We sell automation components from a catalogue to press shops and builders of welding lines.
They ask for a magnetic gripper for steel sheet, carried by a robot arm and switched by compressed air.

1. Hold: 120 N straight pull on 1.4 mm sheet, 80 N on 0.6 mm. With a factor of four, that rates it at 3 kg and 2 kg.
2. Air: 0.25 to 0.6 MPa, proof 0.9 MPa. It must let go of any steel, thick plate included, at 0.25 MPa, with no more than 0.3 N left.
3. Air failure: a held sheet stays held. An empty, released gripper stays released while the arm accelerates upward at 15 m/s².
4. Switching within 0.1 s, for 5 million grips. Whatever wears against the sheet is changed without opening the air side.
5. Body within 60 x 60 x 90 mm; sensors may stand out 15 mm on one side. At most 600 g with sensors.
6. Customers' brackets take four M5 screws, 16 mm apart across and 58.5 mm along the body, the lower pair 16 mm above the sheet. Three sides must accept them.
7. Both hoses connect on the fourth side, with R1/8 fittings.
8. "Gripped" and "released" are reported at 24 V. Customers stock weld-field-resistant sensors for 4 mm round grooves; use those, movable to any side.
9. Surroundings: -10 to 60 °C, welding fields, sheets wet with drawing oil, chlorinated types included. The magnets' pull must not bring metal against the sheet.
10. Volume 3,000 a year. Works cost up to 90 euros without sensors; all tooling together up to 12,000 euros.
11. We have CNC milling and turning, grinding, honing, sheet-metal work, welding and an assembly room. Regular suppliers do castings, plastics, rubber, profiles, stampings, magnets, printing, plating and anodising.

## Design

**What the numbers ask for**

Two cases pull against each other. A 0.6 mm sheet saturates and carries little flux, so the magnets must come very close. Thick plate then pulls hardest, and the least air pressure must still tear the magnets away. Air failure rules out anything that needs energy to hold, so the magnets are permanent.

**How to switch a permanent magnet**

| Option | Result |
|---|---|
| Fixed magnets, pins push the sheet off | About 80 N on a few pins can dent 0.6 mm sheet |
| Magnets on a rod below a separate cylinder | Stroke 24 + pack 14 + gland 10 + piston 17 + stroke 24 + cover 14 = 103 mm; the limit is 90 |
| Magnets fixed to the piston, in the same chamber | 81.5 mm in all; chosen |

The pack therefore travels in the cylinder's lower chamber and stops behind a thin, non-magnetic floor.

**Magnet pattern and stroke**

The field of alternating poles dies away with distance, faster for finer poles. For a 28.8 mm pack, the force falls roughly as e^(-2π × distance / pole pitch), with the pitch taken at a radius of 9.6 mm.

| Poles | Pitch | Judgement |
|---|---|---|
| 2 halves | 30 mm | About 0.9 N left after 24 mm; the limit is 0.3 N |
| 4 quarters | 15 mm | Well under 0.1 N left; chosen |
| 8 eighths | 7.5 mm | About half the quarters' pull across a 1.75 mm gap |

The four NdFeB sectors are 10 mm thick. About 0.75 T over 600 mm² of poles gives 0.75² × 0.0006 / 2μ₀ = 134 N on plate. My estimates are 133 N on 1.4 mm sheet and 80 N on 0.6 mm. A 4 mm steel yoke closes the circuit behind them.

**Bore: the release decides**

Release from plate needs 135 N of pull, 1 N of weight and about 25 N of seal break-out: 161 N.

- 25 mm bore: 491 mm² × 0.25 MPa = 123 N. Too weak.
- 32 mm bore: 804 mm² × 0.25 MPa = 201 N. Chosen.
- 40 mm bore: 314 N, but each flank moves out 4 mm, which uses up the whole 60 mm width.

At 0.6 MPa the piston gives 483 N. A 2 mm orifice behind each port sets the speed: 3.14 mm² × about 160 m/s of choked flow / 804 mm² = 0.6 m/s, so 24 mm takes about 0.04 s.

**The last 1.75 mm**

Between magnet and sheet lie 0.45 mm of clearance, 1 mm of aluminium floor and 0.3 mm by which the metal stands back from the pad's face. The floor bends at every release. Clamped at the 29.7 mm pocket's wall it would see 0.75 × 0.6 × 14.85² / 1² = 99 MPa, and 110 MPa if 0.05 mm thin. Anodised 6061-T6 endures about 105 MPa. An R2 fillet shortens the span, and I estimate 81 MPa, or 89 MPa in the thinnest floor.

The clearance must survive the stop. The piston's shoulder lands on a urethane ring, on a ledge 1 mm wide: (483 + 135) N / 92 mm² = 6.7 MPa. The ring gives about 0.07 mm and tolerances take up to 0.17 mm, so 0.2 mm remains at rest. The landing presses deeper: 116 g at 0.6 m/s bring 0.02 J, as much as the ring stores at 0.07 mm, and the magnets add speed. How deep must be worked out before production; a narrower orifice would slow it.

Four slits in that ring let air past the landed shoulder. If it sealed, only the area inside 29.7 mm would lift: 693 mm² × 0.25 MPa = 173 N. With the pad pressed flat on plate, release needs about 189 N.

**Guiding the piston**

Two acetal wear rings span 15 mm with 0.06 mm of play. The magnets' lower edge hangs 24 mm below them and strays 0.03 + 0.06 × 24 / 15 = 0.13 mm, plus 0.04 mm each at the yoke's peg and the face cover's spigot. It has 0.45 mm. With every tolerance against it the stray grows to 0.4 mm, and at the bottom of the stroke the magnets' R1.5 edge could then graze the floor's R2 fillet; an R2 edge on the magnets must rule that out. With a single 2.5 mm ring the piston would tilt until its metal rubbed the bore.

**Staying released without air**

A spring would oppose the grip. Instead a ring magnet in the piston faces a steel latch disc across 2.5 mm, with about 4.6 N. The 116 g piston needs 0.116 × (9.8 + 15) = 2.9 N. The same ring magnet works the sensors. When gripped, the sheet's own pull keeps the pack down.

**Sensors beside strong magnets**

When raised, the sector pack stands next to the lower sensor and could trip it. A seam between two poles has no field along the sensor, so a seam is turned toward its slot. A 3 mm guide pin, hanging from the head cover into a blind hole in the piston, keeps it there; 3.5 mm stay engaged at full stroke. The pattern repeats every 90°, so any side works, with the lower sensor in the left slot.

**Pieces and processes**

Die-cast covers would need two dies, and their bores, threads and sealing faces would still be machined. The tooling budget goes to one profile die and small moulds instead.

| Piece | Material | Process and what it asks |
|---|---|---|
| Face cover, head cover | Aluminium 6061-T6 | Turned from round bar, which leaves round corners on the 52 mm square; milled, anodised |
| Tube | Aluminium 6063-T6 | Extruded with its slots; bored, honed, hard anodised |
| Piston | Aluminium 6061-T6 | Turned, milled, anodised |
| Yoke, latch disc | Steel 11SMnPb30 | Turned, zinc plated; the yoke also milled |
| Wear rings | Acetal | Turned, then slit |
| Pad | FKM | Pressed in a mould that parts at its back, so no flash meets the sheet |
| Dampers | TPU | Injection moulded |
| Label | PET film | Die cut |

Nitrile can swell in chlorinated oil, hence the FKM pad. Magnets, seals, pins, screws and sensors are bought.

**Connections**

Both ports are parallel Rp1/8 on the front. No hose or cable runs inside. The 4.8 mm sensor leads leave along the body, the lower one upward and the upper one downward. The customer's two-solenoid 5/2 valve should keep its position at an emergency stop.

**Assembly and service**

1. Fit dowel, piston seal, wear rings and joint ring to the piston; screw on the yoke before any magnet is near, then bond in all five magnets.
2. On the face cover, set the dowel, lower damper, seal and tube. Grease, and push in the piston.
3. Add the latch disc, second seal and head cover with its pins and damper. Two dowels allow only one position. Tighten four M5 x 65 screws.
4. Stretch on the pad, slide in the sensors, and stick on the label.

The pad pulls off its groove by hand, with the air side closed.

**Check against the brief**

| Need | Verdict |
|---|---|
| 120 N on 1.4 mm, 3 kg | To be tested; estimate 133 N at 20 °C, but only about 120 N at 60 °C, where the magnets are weaker; point 1's stronger pack must add the reserve |
| 80 N on 0.6 mm, 2 kg | Missed at 60 °C, where the magnets are weaker; estimate 80 N at 20 °C, no reserve |
| Release at 0.25 MPa | Missed at -10 °C with the pad pressed flat; 201 N against 161 N, but only 12 N spare with the pad pressed flat, and at -10 °C the magnets pull about 7 % harder: (189 - 26) × 1.07 + 26 = 200 N, which leaves nothing for a seal that stiffens in the cold |
| 0.3 N left | To be tested; estimate 0.03 N |
| Proof 0.9 MPa | To be tested; floor about 1.5 × 89 = 134 MPa, below yield |
| Air failure | Held sheet: met, the magnets need no air, and about 80 N of pull outweighs the 1 N piston. Released: to be tested, 4.6 N against 2.9 N |
| 0.1 s | To be tested; about 0.04 s of travel |
| 5 million grips | To be tested, floor and seal above all |
| Pad change | Met: it sits outside the closed nose, and its lip stretches 9 % to pass |
| Size | Met: 52 x 52 x 81.5 mm of 60 x 60 x 90; sensors stand out 9.7 of 15 mm |
| 600 g | Met on an estimated 485 g |
| Brackets, fittings | Met: 16 x 58.5 mm on three sides, lower pair 6 + 10 = 16 mm above the sheet, both ports on the fourth; the sensors must move off the side that takes the bracket |
| Sensors | Grooves: met, two in each of the four sides. Signals: to be tested, about 7 mT at the right end, up to 3 mT at the wrong one; the switching level must lie between |
| Temperature and oil | To be tested, as are the sensors in welding fields; if oil creeps to the nitrile cover seals, they must become FKM |
| No metal on the sheet | To be tested; the pad gives about 0.15 of its 0.3 mm under the magnets. An arm that presses hard can close the gap, so the catalogue must state a measured limit |
| Cost and tooling | Not costed; quotes must be held against 90 and 12,000 euros before release; served by the extruded tube, bar-cut covers and small moulds |

Two more limits belong in the catalogue. A saturated 0.6 mm sheet lets field through, so a second sheet can follow from a stack. For thin stacks the catalogue therefore asks for separating magnets and a double-sheet detector that stops the robot. Sideways hold depends on friction, and a load off the centre line peels the sheet away at one edge; neither has a rating.

**Still to be done**

The model that follows has none of this yet. Points 1 and 2 hold up its release for production, point 3 the start of sales.

1. Magnets: widen the pack or narrow the gap until 0.6 mm sheet is held with 80 / 0.9 = 89 N at 20 °C; the floor's stress and the landing's depth must be worked out for it, and the magnets' edge rounded to R2.
2. Bore: widen it to at least 36 mm, where it gives 254 N at 0.25 MPa; plate's pull grows as the square of a saturated sheet's, so the stronger pack needs about (189 - 26) × 1.07 / 0.9² + 29 = 244 N at -10 °C. That spares only 10 N, and 0.17 mm of tolerance in the gap shifts the pull by 7 %, about 15 N: size pack and bore with it, then test the release from plate in the cold, and check mass, latch, sensor signals and seal supply.
3. Loose sheets: measure on oiled sheet where it slips sideways and peels, and rate both at a quarter of that.

design.py (build123d, millimetres) builds the pieces and their assembly, and ends with product, the parts list, where each made piece names the folder of its shop programs. Its other words: bodies: what moves as one, the first standing still; joins: how the copies of a body hold; joints: a tree, each at 0 in the pose drawn; flexible: thin and springy; stops: copies that meet at the end of a range; cables: drawn only; order: each copy with the way it comes from, and how far; show: about six seconds of the product at work; stands: false if it is held, hung or bolted down; mounted: what a wall, door or bench holds; part_of: the larger machine; carries: the load of its use; yearly: how many are made in a year; spec: the ratings, loads, sizes and flows of such a product; drives: what moves each axis; tools: tool points with their payload.

FILE: design.py
"""Air-switched magnet gripper for steel sheet: 32 mm bore, 6 mm pad, two weld-field-resistant switches.

Air at the upper port drives the magnets down behind the thin floor of the nose, and the sheet is drawn
against the pad. Air at the lower port lifts them, and the sheet drops. Without air the piston stays where
it is: the sheet's pull keeps it down, the latch disc and the seal's friction keep it up.
"""

from math import cos, pi, radians, sin, sqrt, tan

from build123d import *


# Ratings
BORE = 32
STROKE = 24
LEAST_MPA = 0.25
MOST_MPA = 0.6
PROOF_MPA = 0.9
HOLD_N = 120  # on 1.4 mm sheet; 80 N on 0.6 mm, which saturates
PAYLOAD_KG = 3  # a quarter of the holding force; 2 kg on 0.6 mm sheet

# Fits and edges
PILOT_PLAY = 0.08  # off each spigot; it leaves room for the coats
RUN_PLAY = 0.06  # off the wear rings, whose wall is turned to +0/-0.02
BOND_LINE = 0.05  # epoxy between the sectors and the yoke, kept at this thickness by its glass beads
RING_BED = 0.5  # elastic two-part polyurethane with spacer beads, which lets the piston grow and shrink under the ring magnet
STACK_TOL = 0.02  # each way, on the three machined lengths between the down stop and the floor
EDGE = 0.3
DRILL_POINT = 118

# ISO 4762 screws: thread, head diameter, key
M5, M5_HEAD, M5_KEY = 5, 8.5, 4
M5_PITCH, M5_DRILL, M5_CLEAR, M5_MOUTH = 0.8, 4.2, 5.5, 5.7
M25, M25_HEAD, M25_KEY, M25_PITCH = 2.5, 4.5, 2, 0.45
KNURLS, KNURL_DEPTH, KNURL_L = 30, 0.08, 1.7  # on the switch screws' heads
COVER_SCREW_L = 65
PISTON_SCREW_L = 20
SWITCH_SCREW_L = 12

# ISO 2338 pins, stainless: pressed into a reamed hole, and free in the piece that they locate
PIN_D, PIN_DRILL, PIN_REAM, PIN_CHIP_ROOM = 3, 2.8, 2.98, 0.5
DOWEL_L, DOWEL_SEAT_L = 8, 4.5
DOWEL_HOLE_D, DOWEL_HOLE_L = 3.1, 4.5
DOWEL_AT = 16
FACE_DOWELS = [(DOWEL_AT, DOWEL_AT)]  # clocks the tube on its spigot
HEAD_DOWELS = [(DOWEL_AT, DOWEL_AT), (-DOWEL_AT, DOWEL_AT)]  # centre and clock the head cover, one way round only
GUIDE_PIN_L, GUIDE_SEAT_L, GUIDE_R = 35, 5.5, 7.25  # hangs from the head cover and keeps the piston from turning

# Pad
PAD_D = 51.8
PAD_H = 6
PAD_EDGE_R = 0.3
PAD_LEAD_IN = 1  # on the lip
PAD_STRETCH = 0.3  # on the nose
PAD_GROOVES = 8  # they drain oil and let air in, so that the sheet doesn't cling
PAD_GROOVE_W, PAD_GROOVE_R = 2.6, 0.6  # a square vee with a round root

# Both covers
COVER_W = 52
COVER_CORNER_D = 68.5
SCREW_SQUARE = 40
MOUNT_PITCH = 16  # M5 mounting holes, two in a flank of each cover
MOUNT_SIDES = (1, 2, 3)  # right, back and left
MOUNT_THREAD_L, MOUNT_DRILL_L = 8, 9.5
PORT_D, PORT_PITCH, PORT_DRILL = 9.728, 0.907, 8.6
PORT_THREAD_L = 9.2  # 7.4 of full thread for the longest R1/8 end, and the tap's lead of two pitches
PORT_L = 10.6  # room under that tap
PORT_MOUTH = 10.8
PORT_OFFSET = 8.7
ORIFICE_D = 2  # limits the piston to about 600 mm/s

# Face cover
FACE_H = 16
FACE_PORT_Z = 8.5
FACE_MOUNT_Z = 10
FACE_ORIFICE_SHIFT, FACE_ORIFICE_DROP = 1, 2.8
FACE_ORIFICE_AT = (-PORT_OFFSET - FACE_ORIFICE_SHIFT, FACE_PORT_Z - FACE_ORIFICE_DROP)
FACE_ORIFICE_L = 16
NOSE_D = 40
NOSE_SETBACK, NOSE_EDGE = 0.3, 0.6
NOSE_H = PAD_H - NOSE_SETBACK
NECK_D, NECK_H = 37, 3  # groove for the pad's lip
FLOOR_T, FLOOR_TOL = 1, 0.05
FLOOR_R = 2  # the rim bends at every release: 81 MPa at the highest pressure, 89 in the thinnest floor; anodised 6061-T6 endures 105
POCKET_D = 29.7
SEAL_STEP_D, SEAL_STEP_H = 38, 1.2  # squeezes a cover seal by a fifth
SPIGOT_H = 1.5
DAMPER_SEAT_H = 0.8
TIE_THREAD_L, TIE_DRILL_L = 13, 14.5

# Tube
TUBE_L = 45.5
TUBE_W = 50
TUBE_CORNER = 2.7
PANEL_W = 46.5  # across the sunk panels between the corner ribs
PANEL_MOUTH, PANEL_FLOOR = 33, 28.8
PROFILE_R = 0.4
SLOT_PITCH = 21  # round grooves for 4 mm cylinder switches
SLOT_D = 4.3
SLOT_MOUTH = 3.4
SLOT_FLOOR = 18.7  # from the axis
ENTRY_W, ENTRY_L, ENTRY_FLOOR = 6.35, 32, 18.5  # where a switch is laid into its slot
LEAD_IN_L, LEAD_IN_W = 1.2, 0.4  # for the piston seal

# Head cover
HEAD_H = 14
HEAD_PORT_Z = HEAD_H / 2
HEAD_MOUNT_Z = HEAD_H / 2
COUNTERBORE_D, COUNTERBORE_H = 9.5, 6
HEAD_ORIFICE_L = 16.5
GALLERY_D, GALLERY_H = 30.5, 3  # leads the air over the latch disc to its bore
RISER_D, RISER_L, RISER_R = 3, 8.5, 13.5  # from the orifice down to the gallery
RISER_AT = (PORT_OFFSET, -sqrt(RISER_R**2 - PORT_OFFSET**2))

# Latch disc
LATCH_D, LATCH_BORE, LATCH_T = 34, 21, 3
LATCH_SEAT_H = 1  # its share in the tube, which centres it
LATCH_RECESS_D, LATCH_RECESS_H = 34.3, LATCH_T - LATCH_SEAT_H + 0.1  # the head cover clears the disc and lands on the tube
LATCH_BOSS_D, LATCH_BOSS_H = 26, 2.5  # dips into the piston's dish

# Dampers: urethane, 60 Shore D
UPPER_DAMPER_D, UPPER_DAMPER_BORE, UPPER_DAMPER_H = 21, 8, 2
BEAD_D, BEAD_H = 22, 1.1  # keeps the upper damper in the head cover
LOWER_DAMPER_D = 34
LOWER_DAMPER_BORE = POCKET_D  # all of it lies on metal; it bears 6.7 MPa at the highest pressure and gives 0.07
LOWER_DAMPER_H = DAMPER_SEAT_H + SEAL_STEP_H  # gauged to 0.05 each way
SLITS, SLIT_W, SLIT_H = 4, 1, 0.7  # let air past the seated piston

# Magnets: four N52M sectors, north and south in turn. Across 1.75 mm of floor and air they pull 80 N on 0.6 mm sheet, 133 N on 1.4 mm and 135 N on plate.
MAGNETS = 4
MAGNET_D, MAGNET_BORE, MAGNET_H = 28.8, 2, 10
MAGNET_EDGE_R = 1.5  # leads into the damper and clears the floor's rim
MAGNET_CLEAR = 0.45  # over the floor at full stroke; three machined lengths, damper, magnet and bond line stray 0.17 at most, so 0.2 outlasts the damper's give
POLE_TURN = -25  # a seam between two poles faces the lower switch's slot in every side: there the sectors have no field along the switch
GUIDE_AT = (-GUIDE_R * cos(radians(POLE_TURN)), -GUIDE_R * sin(radians(POLE_TURN)))
RING_D, RING_BORE, RING_H = 27, 20, 3  # works the switches and clings to the latch disc with four times the piston's weight

# Yoke
YOKE_T = 4
RIB_W, RIB_H = 0.8, 1.2  # each sector draws itself into the corner between two ribs
WELL_D, WELL_H = 12, 0.2  # the ribs end here, and spare glue gathers
PEG_D, PEG_H = 8, 9
YOKE_THREAD_L, YOKE_DRILL_L = 8.5, 10.2
KEY_AT = (6.3, 6.3)  # the dowel that clocks the yoke and takes the screw's torque, over the middle of a pole

# Piston and wear rings
PISTON_D = 31.7
SHANK_D = 24  # from the shoulder down to the yoke; the piston is held here while its screw is tightened
CROWN_CLEAR = 0.5  # under the latch disc
WEAR_ROOT_D, WEAR_GROOVE_W = 29, 2.65
WEAR_W, WEAR_GAP = 2.5, 1.6  # one at each end, 15 overall: the magnets stray 0.2 as drawn and 0.4 at most, of their 0.45 in the pocket
WEAR_GAP_TURNS = (45, 225)  # the gaps lie opposite each other
SHOULDER_LAND, SEAL_LAND, CROWN_LAND = 1.2, 1, 0.8  # tumbling rounds their edges
SEAL_ROOT_D, SEAL_GROOVE_W = 24, 3.25
HUB_D, DISH_D, DISH_H = RING_BORE - 0.2, RING_D + 0.2, 8  # the ring magnet is bedded on the dish's floor
GUIDE_HOLE_D, GUIDE_HOLE_L = 3.4, 28.2  # blind; 3.5 of the guide pin stay in it at full stroke
SCREW_ROOM_D, SCREW_ROOM_H = 9, 8.5
JOINT_STEP_D, JOINT_STEP_H = 11.8, 1.2
PEG_ROOF = PEG_H + 0.3

# O-rings: bore, cord
COVER_SEAL = (34.5, 1.5)
JOINT_RING = (8, 1.5)

# Piston seal: two beads on a folded web, which gives with little force
SEAL_W, SEAL_BEAD_D, SEAL_WEB_T, SEAL_FOLD_PITCH = 3.05, 1.2, 0.8, 1.7
SEAL_PRELOAD = 0.25  # on each bead

# Switch: heights from the slot's floor, lengths from the screw's end
SWITCH_L, SWITCH_W, SWITCH_H = 29, 6.4, 16.4
SWITCH_SETBACK = 1.3  # from its cover
SWITCH_RIB_D, SWITCH_WEB_W = 4, 3.1  # the rib of a 4 mm round-groove switch
SWITCH_LIFT = 0.28  # the screw jacks the rib against the slot's lips
SWITCH_NECK_W, SWITCH_NECK_FROM, SWITCH_NECK_TO = 4, 4.8, 8
SWITCH_CASE_FROM = 9.3
LUG_L, LUG_H = 6, 10.3
INSERT_D, INSERT_H = 3.4, 0.4  # the rim of the lug's threaded insert
LAMP_AT, LAMP_L, LAMP_W, LAMP_H = 14.7, 4.6, 4.6, 0.6
LEAD_D, LEAD_H = 4.8, 13.4
POTTING_D, POTTING_H = 5.3, 0.5

# Label
LABEL_W, LABEL_L, LABEL_T, LABEL_R = 8, 24, 0.1, 1
LABEL_Z = 21.5  # its middle, up the tube

# Heights in the gripper, piston raised
TUBE_Z = PAD_H + FACE_H
HEAD_Z = TUBE_Z + TUBE_L
TOP_Z = HEAD_Z + HEAD_H
LATCH_Z = HEAD_Z - LATCH_SEAT_H
LOWER_STOP_Z = TUBE_Z + SPIGOT_H + SEAL_STEP_H
MAGNET_Z = NOSE_SETBACK + FLOOR_T + MAGNET_CLEAR + STROKE
YOKE_Z = MAGNET_Z + MAGNET_H + BOND_LINE
PISTON_Z = YOKE_Z + YOKE_T
UPPER_STOP_Z = HEAD_Z + GALLERY_H

# Heights within pieces
POCKET_FLOOR = FLOOR_T - NOSE_H
SHOULDER = LOWER_STOP_Z + STROKE - PISTON_Z
CROWN = LATCH_Z - CROWN_CLEAR - PISTON_Z
PISTON_L = UPPER_STOP_Z - PISTON_Z
RING_SEAT = CROWN - DISH_H
WEAR_GROOVES = (SHOULDER + SHOULDER_LAND, CROWN - CROWN_LAND - WEAR_GROOVE_W)
SEAL_GROOVE = WEAR_GROOVES[0] + WEAR_GROOVE_W + SEAL_LAND
DAMPER_ROOF = GALLERY_H + UPPER_DAMPER_H

UPRIGHT = (Align.CENTER, Align.CENTER, Align.MIN)


def rims(part, *places):
    """The round edges about the piece's axis at these (diameter, height)."""
    circles = part.edges().filter_by(GeomType.CIRCLE)
    return [e for d, z in places for e in circles if abs(2 * e.radius - d) < 1e-4 and (e.arc_center - Vector(0, 0, z)).length < 1e-4]


def flank(side):
    """A cover's flank: x to the right, y up, z out of the metal. Side 0 has the port, side 1 lies to its right."""
    return Plane(Rot(0, 0, 90 * side) * Plane.XZ.offset(COVER_W / 2).location)


def point_l(d):
    """The length of a drill's point."""
    return d / 2 / tan(radians(DRILL_POINT / 2))


def drilled_hole(d, depth):
    """A blind hole that ends in the drill's point, from z = 0 down."""
    with BuildPart() as hole:
        with BuildSketch(Plane.XZ):
            Polygon((0, 0), (0, -depth - point_l(d)), (d / 2, -depth), (d / 2, 0), align=None)
        revolve(axis=Axis.Z)
    return hole.part


def tapped_hole(d, thread_l, drill, drill_l, mouth, flat=False):
    """A countersunk blind thread, from z = 0 down."""
    tip = drill_l if flat else drill_l + point_l(drill)
    with BuildPart() as hole:
        with BuildSketch(Plane.XZ):
            Polygon((0, 0), (0, -tip), (drill / 2, -drill_l), (drill / 2, -thread_l), (d / 2, -thread_l), (d / 2, (d - mouth) / 2), (mouth / 2, 0), align=None)
        revolve(axis=Axis.Z)
    return hole.part


def pin_seat(depth):
    """A chamfered, reamed blind hole that a pin is pressed into, from z = 0 down."""
    return tapped_hole(PIN_REAM, depth, PIN_DRILL, depth + PIN_CHIP_ROOM, PIN_D + 2 * EDGE)


def pin_hole(d, depth):
    """A chamfered blind hole that a pin slides in, from z = 0 down."""
    drilled = drilled_hole(d, depth)
    with BuildPart() as hole:
        add(drilled)
        with Locations((0, 0, -EDGE)):
            Cone(d / 2, d / 2 + EDGE, EDGE, align=UPRIGHT)
    return hole.part


def cover_block(height, port_x, port_z, mount_z):
    """What both covers share: the square with turned corners, the port and the mounting holes."""
    port = tapped_hole(PORT_D, PORT_THREAD_L, PORT_DRILL, PORT_L, PORT_MOUTH, flat=True)
    mount = tapped_hole(M5, MOUNT_THREAD_L, M5_DRILL, MOUNT_DRILL_L, M5_MOUTH)
    with BuildPart() as block:
        with BuildSketch():
            Rectangle(COVER_W, COVER_W)
            Circle(COVER_CORNER_D / 2, mode=Mode.INTERSECT)
        extrude(amount=height)
        chamfer(block.faces().filter_by(Axis.Z).edges(), EDGE)
        with Locations(flank(0)), Locations((port_x, port_z)):
            add(port, mode=Mode.SUBTRACT)
        for side in MOUNT_SIDES:
            with Locations(flank(side)), Locations((0, mount_z)), GridLocations(MOUNT_PITCH, 0, 2, 1):
                add(mount, mode=Mode.SUBTRACT)
    return block.part


def steps(*sizes):
    """The half section of turned steps, each (diameter, from, to), to be revolved about z."""
    with BuildSketch(Plane.XZ) as section:
        for d, z0, z1 in sizes:
            with Locations((0, z0)):
                Rectangle(d / 2, z1 - z0, align=(Align.MIN, Align.MIN))
    return section.sketch


def groove(root_d, z0, width):
    """The half section of an outside groove, to be revolved about z."""
    with BuildSketch(Plane.XZ) as section:
        with Locations((root_d / 2, z0)):
            Rectangle(root_d / 2, width, align=(Align.MIN, Align.MIN))
    return section.sketch


def make_face_cover():
    """Origin in the underside of the square."""
    block = cover_block(FACE_H, -PORT_OFFSET, FACE_PORT_Z, FACE_MOUNT_Z)
    tie = tapped_hole(M5, TIE_THREAD_L, M5_DRILL, TIE_DRILL_L, M5_MOUTH, flat=True)
    orifice = drilled_hole(ORIFICE_D, FACE_ORIFICE_L)
    dowel_seat = pin_seat(DOWEL_SEAT_L)
    spigot_d, top = SEAL_STEP_D - PILOT_PLAY, FACE_H + SPIGOT_H
    with BuildPart() as cover:
        add(block)
        # Nose with the pad's groove, and the spigot that centres the tube
        revolve(steps((NOSE_D, -NOSE_H, -NECK_H), (NECK_D, -NECK_H, 0)), Axis.Z)
        revolve(steps((spigot_d, FACE_H, top)), Axis.Z)
        # Magnet pocket and the lower damper's seat
        revolve(steps((POCKET_D, POCKET_FLOOR, top), (LOWER_DAMPER_D, top - DAMPER_SEAT_H, top)), Axis.Z, mode=Mode.SUBTRACT)
        fillet(rims(cover, (POCKET_D, POCKET_FLOOR)), FLOOR_R)
        chamfer(rims(cover, (NOSE_D, -NOSE_H)), NOSE_EDGE)
        chamfer(rims(cover, (spigot_d, top), (LOWER_DAMPER_D, top)), EDGE)
        with Locations(flank(0)), Locations(FACE_ORIFICE_AT):
            add(orifice, mode=Mode.SUBTRACT)
        with Locations((0, 0, FACE_H)), GridLocations(SCREW_SQUARE, SCREW_SQUARE, 2, 2):
            add(tie, mode=Mode.SUBTRACT)
        with Locations((0, 0, FACE_H)), Locations(*FACE_DOWELS):
            add(dowel_seat, mode=Mode.SUBTRACT)
    return cover.part


def make_head_cover():
    """Origin in the face that lies on the tube."""
    block = cover_block(HEAD_H, PORT_OFFSET, HEAD_PORT_Z, HEAD_MOUNT_Z)
    orifice = drilled_hole(ORIFICE_D, HEAD_ORIFICE_L)
    riser = drilled_hole(RISER_D, RISER_L)
    dowel_seat, guide_seat = pin_seat(DOWEL_SEAT_L), pin_seat(GUIDE_SEAT_L)
    with BuildPart() as cover:
        add(block)
        # Steps for the cover seal, the latch disc and the air, then the upper damper's seat
        revolve(steps((SEAL_STEP_D, 0, SEAL_STEP_H), (LATCH_RECESS_D, 0, LATCH_RECESS_H), (GALLERY_D, 0, GALLERY_H)), Axis.Z, mode=Mode.SUBTRACT)
        revolve(steps((UPPER_DAMPER_D, 0, DAMPER_ROOF), (BEAD_D, DAMPER_ROOF - BEAD_H, DAMPER_ROOF)), Axis.Z, mode=Mode.SUBTRACT)
        chamfer(rims(cover, (UPPER_DAMPER_D, GALLERY_H)), EDGE)
        with Locations(flank(0)), Locations((PORT_OFFSET, HEAD_PORT_Z)):
            add(orifice, mode=Mode.SUBTRACT)
        with Locations(RISER_AT):
            add(riser, rotation=(180, 0, 0), mode=Mode.SUBTRACT)
        with Locations(*HEAD_DOWELS):
            add(dowel_seat, rotation=(180, 0, 0), mode=Mode.SUBTRACT)
        with Locations((*GUIDE_AT, DAMPER_ROOF)):
            add(guide_seat, rotation=(180, 0, 0), mode=Mode.SUBTRACT)
        with Locations((0, 0, HEAD_H)), GridLocations(SCREW_SQUARE, SCREW_SQUARE, 2, 2):
            CounterBoreHole(M5_CLEAR / 2, COUNTERBORE_D / 2, COUNTERBORE_H)
        chamfer([mouth.edge() for mouth in cover.faces().sort_by(Axis.Z)[-1].inner_wires()], EDGE)
    return cover.part


def tube_profile():
    """The extruded outline: four corner ribs, and between them sunk panels with two switch slots each."""
    with BuildSketch() as profile:
        Rectangle(TUBE_W, TUBE_W)
        chamfer(profile.vertices(), TUBE_CORNER)
        with PolarLocations(0, 4):
            Polygon((TUBE_W / 2, -PANEL_MOUTH / 2), (TUBE_W / 2, PANEL_MOUTH / 2), (PANEL_W / 2, PANEL_FLOOR / 2), (PANEL_W / 2, -PANEL_FLOOR / 2), align=None, mode=Mode.SUBTRACT)
        with PolarLocations(SLOT_FLOOR + SLOT_D / 2, 4), GridLocations(0, SLOT_PITCH, 1, 2):
            Circle(SLOT_D / 2, mode=Mode.SUBTRACT)
            Rectangle(SLOT_D, SLOT_MOUTH, align=(Align.MIN, Align.CENTER), mode=Mode.SUBTRACT)
        fillet(profile.vertices(), PROFILE_R)
    return profile.sketch


def slot_entry():
    """The ball cutter's track that opens a slot: along z from the tube's end, open toward +x."""
    with BuildPart() as entry:
        with BuildSketch(Plane.YZ):
            SlotOverall(2 * ENTRY_L, ENTRY_W, rotation=90)
        extrude(amount=ENTRY_W)
        with BuildSketch(Plane.YZ):
            SlotOverall(2 * ENTRY_L, ENTRY_W, rotation=90)
            split(bisect_by=Plane.YZ)
        revolve(axis=Axis.Z, revolution_arc=180)
    return entry.part


def make_tube():
    """Origin in its lower end."""
    entry = slot_entry()
    dowel_hole = pin_hole(DOWEL_HOLE_D, DOWEL_HOLE_L)
    lower_step, upper_step = SPIGOT_H + SEAL_STEP_H, TUBE_L - LATCH_SEAT_H
    with BuildPart() as tube:
        extrude(tube_profile(), TUBE_L)
        with GridLocations(SCREW_SQUARE, SCREW_SQUARE, 2, 2):
            Hole(M5_CLEAR / 2)
        # Bore H8 after honing and anodising, Ra 0.4, with steps for the face cover's spigot and the latch disc
        revolve(steps((BORE, 0, TUBE_L), (SEAL_STEP_D, 0, lower_step), (LATCH_D, upper_step, TUBE_L)), Axis.Z, mode=Mode.SUBTRACT)
        with Locations((0, 0, upper_step - LEAD_IN_L)):
            Cone(BORE / 2, BORE / 2 + LEAD_IN_W, LEAD_IN_L, align=UPRIGHT, mode=Mode.SUBTRACT)
        chamfer(rims(tube, (SEAL_STEP_D, 0), (LATCH_D, TUBE_L)), EDGE)
        # In each side the left slot opens from the top, the right one from the bottom
        with PolarLocations(ENTRY_FLOOR + ENTRY_W / 2, 4), Locations((0, -SLOT_PITCH / 2, TUBE_L), (0, SLOT_PITCH / 2, 0)):
            add(entry, mode=Mode.SUBTRACT)
        with Locations(*FACE_DOWELS):
            add(dowel_hole, rotation=(180, 0, 0), mode=Mode.SUBTRACT)
        with Locations((0, 0, TUBE_L)), Locations(*HEAD_DOWELS):
            add(dowel_hole, mode=Mode.SUBTRACT)
    return tube.part


def pad_groove():
    """One groove, from the axis out along x."""
    with BuildPart() as vee:
        with BuildSketch(Plane.YZ) as section:
            RegularPolygon(PAD_GROOVE_W / 2, 4)
            fillet(section.vertices().sort_by(Axis.Y)[-1], PAD_GROOVE_R)
        extrude(amount=PAD_D)
    return vee.part


def make_pad():
    """Origin in the face that meets the sheet."""
    vee = pad_groove()
    with BuildPart() as pad:
        Cylinder(PAD_D / 2, PAD_H, align=UPRIGHT)
        fillet(rims(pad, (PAD_D, 0)), PAD_EDGE_R)
        revolve(steps((NOSE_D - PAD_STRETCH, 0, PAD_H - NECK_H), (NECK_D - PAD_STRETCH, 0, PAD_H)), Axis.Z, mode=Mode.SUBTRACT)
        chamfer(rims(pad, (NECK_D - PAD_STRETCH, PAD_H)), PAD_LEAD_IN)
        with PolarLocations(NECK_D / 2, PAD_GROOVES):
            add(vee, mode=Mode.SUBTRACT)
    return pad.part


def make_latch_disc():
    """Origin in the face that lies in the tube's step"""
    d = LATCH_D - PILOT_PLAY
    with BuildPart() as disc:
        revolve(steps((d, 0, LATCH_T), (LATCH_BOSS_D, -LATCH_BOSS_H, 0)), Axis.Z)
        Hole(LATCH_BORE / 2)
        chamfer(rims(disc, (d, 0), (d, LATCH_T), (LATCH_BOSS_D, -LATCH_BOSS_H), (LATCH_BORE, -LATCH_BOSS_H)), EDGE)
    return disc.part


def make_upper_damper():
    """Origin in the face that the piston meets"""
    with BuildPart() as damper:
        revolve(steps((UPPER_DAMPER_D, 0, UPPER_DAMPER_H), (BEAD_D, UPPER_DAMPER_H - BEAD_H, UPPER_DAMPER_H)), Axis.Z)
        chamfer(rims(damper, (BEAD_D, UPPER_DAMPER_H)), EDGE)
        Hole(UPPER_DAMPER_BORE / 2)
        with Locations(GUIDE_AT):
            Hole(GUIDE_HOLE_D / 2)
    return damper.part


def make_lower_damper():
    """Origin in its underside"""
    with BuildPart() as damper:
        Cylinder(LOWER_DAMPER_D / 2, LOWER_DAMPER_H, align=UPRIGHT)
        Hole(LOWER_DAMPER_BORE / 2)
        with BuildSketch(Plane.XY.offset(LOWER_DAMPER_H)):
            with PolarLocations(BORE / 2, SLITS, start_angle=180 / SLITS):
                Rectangle(LOWER_DAMPER_D - LOWER_DAMPER_BORE, SLIT_W)
        extrude(amount=-SLIT_H, mode=Mode.SUBTRACT)
    return damper.part


def make_yoke():
    """Origin in the face that carries the magnets"""
    peg_d, top = PEG_D - PILOT_PLAY, YOKE_T + PEG_H
    thread = tapped_hole(M5, YOKE_THREAD_L, M5_DRILL, YOKE_DRILL_L, M5_MOUTH)
    with BuildPart() as yoke:
        revolve(steps((MAGNET_D, -RIB_H, YOKE_T), (peg_d, YOKE_T, top)), Axis.Z)
        chamfer(rims(yoke, (MAGNET_D, -RIB_H), (MAGNET_D, YOKE_T), (peg_d, top)), EDGE)
        # The sectors' seats, with the ribs left between them
        with BuildSketch():
            with PolarLocations(0, MAGNETS), Locations((RIB_W / 2, RIB_W / 2)):
                Rectangle(MAGNET_D, MAGNET_D, align=Align.MIN)
        extrude(amount=-RIB_H, mode=Mode.SUBTRACT)
        revolve(steps((WELL_D, -RIB_H, WELL_H)), Axis.Z, mode=Mode.SUBTRACT)
        with Locations((0, 0, top)):
            add(thread, mode=Mode.SUBTRACT)
        with Locations((*KEY_AT, YOKE_T)):
            CounterSinkHole(DOWEL_HOLE_D / 2, DOWEL_HOLE_D / 2 + EDGE, counter_sink_angle=90)
    return yoke.part


def make_piston():
    """Carries seal, wear rings and ring magnet; its shoulder and its hub land on the dampers. Origin in the face that lies on the yoke"""
    dowel_seat, guide_hole = pin_seat(DOWEL_SEAT_L), pin_hole(GUIDE_HOLE_D, GUIDE_HOLE_L)
    with BuildPart() as piston:
        revolve(steps((SHANK_D, 0, SHOULDER), (PISTON_D, SHOULDER, CROWN), (HUB_D, CROWN, PISTON_L)), Axis.Z)
        revolve(groove(SEAL_ROOT_D, SEAL_GROOVE, SEAL_GROOVE_W), Axis.Z, mode=Mode.SUBTRACT)
        for z in WEAR_GROOVES:
            revolve(groove(WEAR_ROOT_D, z, WEAR_GROOVE_W), Axis.Z, mode=Mode.SUBTRACT)
        # The joint ring's step, the seat of the yoke's peg and the screw's hole
        revolve(steps((JOINT_STEP_D, 0, JOINT_STEP_H), (PEG_D, 0, PEG_ROOF), (M5_CLEAR, 0, PISTON_L), (SCREW_ROOM_D, PISTON_L - SCREW_ROOM_H, PISTON_L)), Axis.Z, mode=Mode.SUBTRACT)
        with BuildSketch(Plane.XY.offset(CROWN)):
            Circle(DISH_D / 2)
            Circle(HUB_D / 2, mode=Mode.SUBTRACT)
        extrude(amount=-DISH_H, mode=Mode.SUBTRACT)
        chamfer(rims(piston, (SHANK_D, 0), (PISTON_D, CROWN), (DISH_D, CROWN), (HUB_D, PISTON_L), (PEG_D, JOINT_STEP_H)), EDGE)
        with Locations(KEY_AT):
            add(dowel_seat, rotation=(180, 0, 0), mode=Mode.SUBTRACT)
        with Locations((-GUIDE_R, 0, PISTON_L)):
            add(guide_hole, mode=Mode.SUBTRACT)
    return piston.part


def make_wear_ring():
    """Split, so that it springs into its groove"""
    with BuildPart() as ring:
        with BuildSketch():
            Circle((BORE - RUN_PLAY) / 2)
            Circle(WEAR_ROOT_D / 2, mode=Mode.SUBTRACT)
            Rectangle(BORE, WEAR_GAP, align=(Align.MIN, Align.CENTER), mode=Mode.SUBTRACT)
        extrude(amount=WEAR_W)
    return ring.part


def make_label():
    with BuildPart() as label:
        with BuildSketch():
            RectangleRounded(LABEL_W, LABEL_L, LABEL_R)
        extrude(amount=LABEL_T)
    return label.part


def make_sector_magnet():
    """A quarter of the pack, magnetised along z; the face with the round edge looks at the sheet"""
    with BuildPart() as magnet:
        Cylinder(MAGNET_D / 2, MAGNET_H, align=UPRIGHT)
        fillet(rims(magnet, (MAGNET_D, 0)), MAGNET_EDGE_R)
        Hole(MAGNET_BORE / 2)
        with Locations((RIB_W / 2 + BOND_LINE, RIB_W / 2 + BOND_LINE)):
            Box(MAGNET_D, MAGNET_D, MAGNET_H, align=Align.MIN, mode=Mode.INTERSECT)
    return magnet.part


def make_ring_magnet():
    """Magnetised along z"""
    with BuildPart() as magnet:
        Cylinder(RING_D / 2, RING_H, align=UPRIGHT)
        Hole(RING_BORE / 2)
        chamfer(magnet.edges().filter_by(GeomType.CIRCLE), EDGE)
    return magnet.part


def make_switch():
    """Origin on the slot's floor at the screw's end; x out of the slot, z toward the lead."""
    rib_at = SLOT_D / 2 + SWITCH_LIFT
    with BuildPart() as switch:
        with BuildSketch():
            Polygon((rib_at, 0), (SWITCH_H, 0), (SWITCH_H, SWITCH_W / 2), (SWITCH_CASE_FROM, SWITCH_W / 2), (SWITCH_NECK_TO, SWITCH_NECK_W / 2),
                    (SWITCH_NECK_FROM, SWITCH_NECK_W / 2), (SWITCH_NECK_FROM, SWITCH_WEB_W / 2), (rib_at, SWITCH_WEB_W / 2), align=None)
            mirror(about=Plane.XZ)
            with Locations((rib_at, 0)):
                Circle(SWITCH_RIB_D / 2)
        extrude(amount=SWITCH_L)
        # The case ends short of the lug that takes the screw
        with Locations((SWITCH_NECK_TO, 0, 0)):
            Box(SWITCH_H, SWITCH_W, LUG_L, align=(Align.MIN, Align.CENTER, Align.MIN), mode=Mode.SUBTRACT)
            Box(LUG_H - SWITCH_NECK_TO, SWITCH_NECK_W, LUG_L, align=(Align.MIN, Align.CENTER, Align.MIN))
        fillet(switch.faces().sort_by(Axis.X)[-1].edges(), EDGE)
        with BuildSketch(Plane.YZ.offset(LUG_H)):
            with Locations((0, LUG_L / 2)):
                Circle(INSERT_D / 2)
        extrude(amount=INSERT_H)
        with Locations(Plane.YZ), Locations((0, LUG_L / 2)):
            Hole(M25 / 2)
        # Lamp window
        with BuildSketch(Plane.YZ.offset(SWITCH_H)):
            with Locations((0, LAMP_AT)):
                Rectangle(LAMP_W, LAMP_L)
        extrude(amount=LAMP_H)
        chamfer(switch.faces().sort_by(Axis.X)[-1].edges(), EDGE)
        # Potting round the lead
        with Locations((LEAD_H, 0, SWITCH_L)):
            Cone(POTTING_D / 2, LEAD_D / 2, POTTING_H, align=UPRIGHT)
    return switch.part


def make_socket_screw(d, length, head_d, key, knurled=False):
    """ISO 4762. Origin in the face that bears."""
    with BuildPart() as screw:
        revolve(steps((d, -length, 0), (head_d, 0, d)), Axis.Z)
        chamfer(rims(screw, (d, -length), (head_d, d)), d / 10)
        with BuildSketch(Plane.XY.offset(d)):
            RegularPolygon(key / 2, 6, major_radius=False)
        extrude(amount=-0.55 * d, mode=Mode.SUBTRACT)
        if knurled:
            with BuildSketch():
                with PolarLocations(head_d / 2, KNURLS):
                    RegularPolygon(KNURL_DEPTH, 4)
            extrude(amount=KNURL_L, mode=Mode.SUBTRACT)
    return screw.part


def make_pin(length):
    """ISO 2338. Origin in one end"""
    with BuildPart() as pin:
        Cylinder(PIN_D / 2, length, align=UPRIGHT)
        chamfer(pin.edges().filter_by(GeomType.CIRCLE), EDGE)
    return pin.part


def make_piston_seal():
    """Origin in the plane of its beads"""
    inner, outer = (SEAL_ROOT_D + SEAL_BEAD_D) / 2 - SEAL_PRELOAD, (BORE - SEAL_BEAD_D) / 2 + SEAL_PRELOAD
    middle, rise = (inner + outer) / 2, (SEAL_W - SEAL_WEB_T) / 2
    with BuildPart() as seal:
        with BuildSketch(Plane.XZ):
            with BuildLine():
                Polyline((inner, 0), (middle - SEAL_FOLD_PITCH / 2, rise), (middle + SEAL_FOLD_PITCH / 2, -rise), (outer, 0))
                offset(amount=SEAL_WEB_T / 2)
            make_face()
            with Locations((inner, 0), (outer, 0)):
                Circle(SEAL_BEAD_D / 2)
        revolve(axis=Axis.Z)
    return seal.part


def make_o_ring(bore, cord):
    with BuildPart() as ring:
        Torus((bore + cord) / 2, cord / 2)
    return ring.part


if __name__ == "__main__":
    cover_screw = make_socket_screw(M5, COVER_SCREW_L, M5_HEAD, M5_KEY)
    piston_screw = make_socket_screw(M5, PISTON_SCREW_L, M5_HEAD, M5_KEY)
    switch_screw = make_socket_screw(M25, SWITCH_SCREW_L, M25_HEAD, M25_KEY, knurled=True)
    dowel = make_pin(DOWEL_L)
    cover_seal = make_o_ring(*COVER_SEAL)
    sector_magnet = make_sector_magnet()
    wear_ring = make_wear_ring()
    switch = make_switch()
    clocked = Rot(0, 0, POLE_TURN)
    sector_places = [clocked * Location((0, 0, MAGNET_Z)) * place for place in PolarLocations(0, MAGNETS)]
    # The ring magnet stands beside the first switch when lowered, beside the second when raised
    switch_places = [Location((SLOT_FLOOR, -SLOT_PITCH / 2, TUBE_Z + SWITCH_SETBACK)), Location((SLOT_FLOOR, SLOT_PITCH / 2, HEAD_Z - SWITCH_SETBACK), (180, 0, 0))]

    assembly = Compound(children=[
        Location((0, 0, PAD_H)) * make_face_cover(),  # Face cover-1
        Location((0, 0, TUBE_Z)) * make_tube(),  # Tube-1
        Location((0, 0, HEAD_Z)) * make_head_cover(),  # Head cover-1
        Location((0, 0, 0)) * make_pad(),  # Pad-1
        Location((0, 0, LATCH_Z)) * make_latch_disc(),  # Latch disc-1
        Location((0, 0, UPPER_STOP_Z)) * make_upper_damper(),  # Upper damper-1
        Location((0, 0, LOWER_STOP_Z - LOWER_DAMPER_H)) * make_lower_damper(),  # Lower damper-1
        Location((0, 0, LOWER_STOP_Z - SEAL_STEP_H / 2)) * cover_seal,  # Cover seal-1
        Location((0, 0, HEAD_Z + SEAL_STEP_H / 2)) * cover_seal,  # Cover seal-2
        *[Location((0, 0, TOP_Z - COUNTERBORE_H)) * place * cover_screw for place in GridLocations(SCREW_SQUARE, SCREW_SQUARE, 2, 2)],  # Cover screw
        Location((*FACE_DOWELS[0], TUBE_Z - DOWEL_SEAT_L)) * dowel,  # Dowel-1
        Location((*HEAD_DOWELS[0], HEAD_Z + DOWEL_SEAT_L - DOWEL_L)) * dowel,  # Dowel-2
        Location((*HEAD_DOWELS[1], HEAD_Z + DOWEL_SEAT_L - DOWEL_L)) * dowel,  # Dowel-3
        Location((*GUIDE_AT, HEAD_Z + DAMPER_ROOF + GUIDE_SEAT_L - GUIDE_PIN_L)) * make_pin(GUIDE_PIN_L),  # Guide pin-1
        clocked * Location((0, 0, PISTON_Z)) * make_piston(),  # Piston-1
        clocked * Location((*KEY_AT, PISTON_Z + DOWEL_SEAT_L - DOWEL_L)) * dowel,  # Dowel-4
        clocked * Location((0, 0, YOKE_Z)) * make_yoke(),  # Yoke-1
        *[place * sector_magnet for place in sector_places[0::2]],  # North sector magnet
        *[place * sector_magnet for place in sector_places[1::2]],  # South sector magnet
        Location((0, 0, PISTON_Z + RING_SEAT + RING_BED)) * make_ring_magnet(),  # Ring magnet-1
        Location((0, 0, PISTON_Z + JOINT_STEP_H / 2)) * make_o_ring(*JOINT_RING),  # Joint ring-1
        Location((0, 0, UPPER_STOP_Z - SCREW_ROOM_H)) * piston_screw,  # Piston screw-1
        Location((0, 0, PISTON_Z + SEAL_GROOVE + SEAL_GROOVE_W / 2)) * make_piston_seal(),  # Piston seal-1
        *[Location((0, 0, PISTON_Z + z + (WEAR_GROOVE_W - WEAR_W) / 2), (0, 0, turn)) * wear_ring for z, turn in zip(WEAR_GROOVES, WEAR_GAP_TURNS)],  # Wear ring
        *[place * switch for place in switch_places],  # Switch
        *[place * Location((SWITCH_SCREW_L, 0, LUG_L / 2), (0, 90, 0)) * switch_screw for place in switch_places],  # Switch screw
        Location((0, -PANEL_W / 2, TUBE_Z + LABEL_Z), (90, 0, 0)) * make_label(),  # Label-1
    ])

PISTON_AREA = pi * BORE**2 / 4
UP, DOWN, OUT = [0, 0, 1], [0, 0, -1], [1, 0, 0]
POLES = ("North", "South")
SECTORS = [f"{pole} sector magnet-{n + 1}" for n in range(MAGNETS // 2) for pole in POLES]
SWITCH_SLIDE = 14.5  # from the slot's entry to its place
LEAD_X = SLOT_FLOOR + LEAD_H
LEAD_REACH = SWITCH_SETBACK + SWITCH_L + POTTING_H

product = {
    "name": "Air-switched magnet gripper, 32 mm bore",
    "yearly": 3000,
    "pieces": {
        "Face cover": {"folder": "face_cover", "material": "aluminium 6061-T6", "finish": "aluminium"},
        "Tube": {"folder": "tube", "material": "aluminium 6063-T6", "finish": "matt aluminium"},
        "Head cover": {"folder": "head_cover", "material": "aluminium 6061-T6", "finish": "aluminium"},
        "Pad": {"folder": "pad", "material": "rubber FKM", "finish": "black rubber"},
        "Latch disc": {"folder": "latch_disc", "material": "free-cutting steel 11SMnPb30", "finish": "zinc steel"},
        "Upper damper": {"folder": "upper_damper", "material": "TPU", "finish": "#c9a24a plastic"},
        "Lower damper": {"folder": "lower_damper", "material": "TPU", "finish": "#c9a24a plastic"},
        "Yoke": {"folder": "yoke", "material": "free-cutting steel 11SMnPb30", "finish": "zinc steel"},
        "Piston": {"folder": "piston", "material": "aluminium 6061-T6", "finish": "aluminium"},
        "Wear ring": {"folder": "wear_ring", "material": "acetal (POM)", "finish": "white plastic", "flexible": True},
        "Label": {"folder": "label", "material": "PET", "finish": "white plastic"},
        **{f"{pole} sector magnet": {
            "bought": f"NdFeB N52M sector magnet {MAGNET_D} x {MAGNET_BORE} x {MAGNET_H} +-0.05, 90 degrees, magnetised axially, {pole.lower()} pole on the round-edged face and marked, nickel-plated",
            "material": "NdFeB", "finish": "nickel", "grams": 11.2} for pole in POLES},
        "Ring magnet": {"bought": f"NdFeB N52M ring magnet {RING_D} x {RING_BORE} x {RING_H}, magnetised axially, north pole marked, nickel-plated", "material": "NdFeB", "finish": "nickel", "grams": 5.7},
        "Cover seal": {"bought": "ORING {}x{}".format(*COVER_SEAL), "material": "rubber NBR"},
        "Piston seal": {"bought": f"pneumatic piston seal {BORE} x {SEAL_ROOT_D} x {SEAL_GROOVE_W}, double acting, low-friction Z profile", "material": "rubber NBR", "finish": "black rubber"},
        "Joint ring": {"bought": "ORING {}x{}".format(*JOINT_RING), "material": "rubber NBR"},
        "Dowel": {"bought": f"ISO2338 {PIN_D}x{DOWEL_L}", "material": "stainless steel 304", "finish": "stainless steel"},
        "Guide pin": {"bought": f"ISO2338 {PIN_D}x{GUIDE_PIN_L}", "material": "stainless steel 304", "finish": "stainless steel"},
        "Cover screw": {"bought": f"ISO4762 M5x{COVER_SCREW_L}", "finish": "zinc steel"},
        "Piston screw": {"bought": f"ISO4762 M5x{PISTON_SCREW_L}"},
        "Switch screw": {"bought": f"ISO4762 M2.5x{SWITCH_SCREW_L}", "finish": "stainless steel"},
        # The switch's resin and its mass, without the lead, are estimates
        "Switch": {"bought": "magnetic cylinder sensor D-P3DWA, solid state, 24 V DC 40 mA, potted, with lamp and two-core lead", "material": "PBT-GF30", "finish": "#b4b8ac plastic", "grams": 5,
                   "threads": [{"male": False, "d": M25, "pitch": M25_PITCH, "from": [LUG_H, 0, LUG_L / 2], "to": [SWITCH_NECK_FROM, 0, LUG_L / 2]}]},
    },
    "bodies": {
        "body": ["Face cover-1", "Tube-1", "Head cover-1"],
        "piston": ["Piston-1", "Dowel-4", "Yoke-1", *SECTORS, "Ring magnet-1", "Joint ring-1", "Piston screw-1", "Piston seal-1", "Wear ring-1", "Wear ring-2"],
    },
    "joins": [
        *[[sector, "Yoke-1", "glue"] for sector in SECTORS],
        ["Ring magnet-1", "Piston-1", "glue"],  # one metered track, 2 wide, along the middle of the floor; the ring's bore and rim stay dry
        ["Dowel-1", "Face cover-1", "press"],
        *[[pin, "Head cover-1", "press"] for pin in ("Dowel-2", "Dowel-3", "Guide pin-1")],
        ["Dowel-4", "Piston-1", "press"],
        ["Piston screw-1", "Yoke-1", "glue"],  # thread locker; 3 N m on this screw, 4 N m on the cover screws
        ["Pad-1", "Face cover-1", "snap"],  # the whole ring is stretched over the nose into its groove
        ["Upper damper-1", "Head cover-1", "snap"],
        ["Label-1", "Tube-1", "glue"],  # self-adhesive
    ],
    "joints": [{"name": "stroke", "type": "slide", "on": "body", "moves": "piston", "at": [0, 0, PISTON_Z + SEAL_GROOVE], "axis": DOWN, "range": [0, STROKE]}],
    "stops": [
        {"joint": "stroke", "at": 0, "between": ["Piston-1", "Upper damper-1"]},
        {"joint": "stroke", "at": STROKE, "between": ["Piston-1", "Lower damper-1"]},
    ],
    # The least pressure gives 201 N. Release takes 161 N: 135 N of pull on plate, the piston's weight, and an estimated 25 N to break the greased seal out.
    # With the pad pressed flat on plate it takes 189 N.
    "drives": [{"joint": "stroke", "by": ["Tube-1", "Piston-1"], "rated": round(LEAST_MPA * PISTON_AREA), "peak": round(MOST_MPA * PISTON_AREA), "speed": 600, "brake": False}],
    "tools": [{"on": "Pad-1", "at": [0, 0, 0], "payload_kg": PAYLOAD_KG}],
    # Air: 0.25 to 0.6 MPa from the robot's two-solenoid 5/2 valve, which keeps its position at an emergency stop; the upper port grips, the lower releases.
    # Rail: 24 V DC from the robot's controller, 40 mA at most for each switch. There is no motor, brake or board in the gripper.
    # Switch-1 (lower): first lead, brown to input 1, blue to 0 V. Switch-2 (upper): second lead, brown to input 2, blue to 0 V. The inputs source the current.
    # Gripped is input 1 on, released is input 2 on; a broken lead reports neither. The switches answer to the field along their slots:
    # about 7 mT from the ring magnet at their own end of the stroke, about 3 mT at most at the other, with the guide pin's play.
    # Both leads run on to the robot's wiring
    "cables": [
        {"d": LEAD_D, "finish": "#d5d8c8 plastic", "through": [
            ["body", [LEAD_X, -SLOT_PITCH / 2, TUBE_Z + LEAD_REACH], UP],
            ["body", [37.3, -SLOT_PITCH / 2, 76], [0.4, 0, 0.9]],
            ["body", [56, -SLOT_PITCH / 2, 93], [1, 0, 0.1]],
            ["body", [68, -SLOT_PITCH / 2, 89.5], [0.8, 0, -0.6]]]},
        {"d": LEAD_D, "finish": "#d5d8c8 plastic", "through": [
            ["body", [LEAD_X, SLOT_PITCH / 2, HEAD_Z - LEAD_REACH], DOWN],
            ["body", [36.3, SLOT_PITCH / 2, 21.5], [0.5, 0, -0.9]],
            ["body", [50, SLOT_PITCH / 2, 7], [0.8, 0, -0.6]]]},
    ],
    "order": [
        {"put": ["Face cover-1"]},
        {"put": ["Dowel-1"], "from": UP, "travel": 10},
        {"put": ["Lower damper-1"], "from": UP, "travel": 10},
        {"put": ["Cover seal-1"], "from": UP, "travel": 10},
        {"put": ["Tube-1"], "from": UP, "travel": 15},
        # The screw is tight before any magnet is near; all five are then bonded, the ring north up, and cure together
        {"group": "piston", "steps": [
            {"put": ["Piston-1"]},
            {"put": ["Dowel-4"], "from": DOWN, "travel": 10},
            {"put": ["Piston seal-1"], "from": UP, "travel": 20},
            {"put": ["Wear ring-1"], "from": DOWN, "travel": 20},
            {"put": ["Wear ring-2"], "from": UP, "travel": 15},
            {"put": ["Joint ring-1"], "from": DOWN, "travel": 10},
            {"put": ["Yoke-1"], "from": DOWN, "travel": 15},
            {"put": ["Piston screw-1"], "from": UP, "travel": 35},
            {"put": ["Ring magnet-1"], "from": UP, "travel": 20},
            *[{"put": [sector], "from": DOWN, "travel": 20} for sector in SECTORS]]},
        # Bore, seals, wear rings and guide pin are greased for life with lithium-soap cylinder grease
        {"put": ["@piston"], "from": UP, "travel": 50},
        {"put": ["Latch disc-1"], "from": UP, "travel": 15},
        {"put": ["Cover seal-2"], "from": UP, "travel": 10},
        {"group": "head", "steps": [
            {"put": ["Head cover-1"]},
            {"put": ["Dowel-2", "Dowel-3", "Guide pin-1"], "from": DOWN, "travel": 15},
            {"put": ["Upper damper-1"], "from": DOWN, "travel": 35}]},
        {"put": ["@head"], "from": UP, "travel": 35},
        {"put": [f"Cover screw-{n + 1}" for n in range(4)], "from": UP, "travel": 75},
        {"put": ["Pad-1"], "from": DOWN, "travel": 15},
        {"put": ["Switch-1"], "path": [[0, 0, SWITCH_SLIDE], [20, 0, 0]]},
        {"put": ["Switch-2"], "path": [[0, 0, -SWITCH_SLIDE], [20, 0, 0]]},
        {"put": ["Switch screw-1", "Switch screw-2"], "from": OUT, "travel": 20},
        {"put": ["Label-1"], "from": [0, -1, 0], "travel": 10},
    ],
    "show": 2 * [
        {"move": {"stroke": STROKE}, "seconds": 0.8},
        {"move": {"stroke": STROKE}, "seconds": 1},
        {"move": {"stroke": 0}, "seconds": 0.8},
        {"move": {"stroke": 0}, "seconds": 0.4},
    ],
    # The sheet hangs on the magnets, which bear on the face cover through piston and damper
    "carries": [{"on": ["Face cover-1"], "newtons": HOLD_N}],
    "stands": False,
    "mounted": ["Face cover-1", "Head cover-1"],
    "part_of": "sheet-handling robot",
    "spec": {
        "size": [None, COVER_W, TOP_Z],
        "grams": 485,
        "volts": 24,
        "mates": [["Head cover-1", "Rp1/8"], ["Face cover-1", "Rp1/8"], ["Head cover-1", "M5"], ["Face cover-1", "M5"]],
        "work": [{"drive": "stroke", "by": "fluid", "out": "stroke", "travel": STROKE, "newtons": HOLD_N, "rated": round(LEAST_MPA * PISTON_AREA)}],
        "loads": [
            *[{"in": wall, "bar": 10 * PROOF_MPA} for wall in ("Tube-1", "Face cover-1", "Head cover-1")],
            {"on": "Pad-1", "newtons": HOLD_N, "way": UP},
            {"joint": "stroke", "newtons": round(MOST_MPA * PISTON_AREA)},
        ],
        "flows": [
            {"of": "air", "bar": 10 * MOST_MPA, "in": [PORT_OFFSET, 1 - COVER_W / 2, HEAD_Z + HEAD_PORT_Z], "out": [0, 0, LATCH_Z - STROKE / 2], "open": {"stroke": STROKE}},
            {"of": "air", "bar": 10 * MOST_MPA, "in": [-PORT_OFFSET, 1 - COVER_W / 2, PAD_H + FACE_PORT_Z], "out": [0, 0, STROKE / 2], "open": {"stroke": 0}},
        ],
    },
}
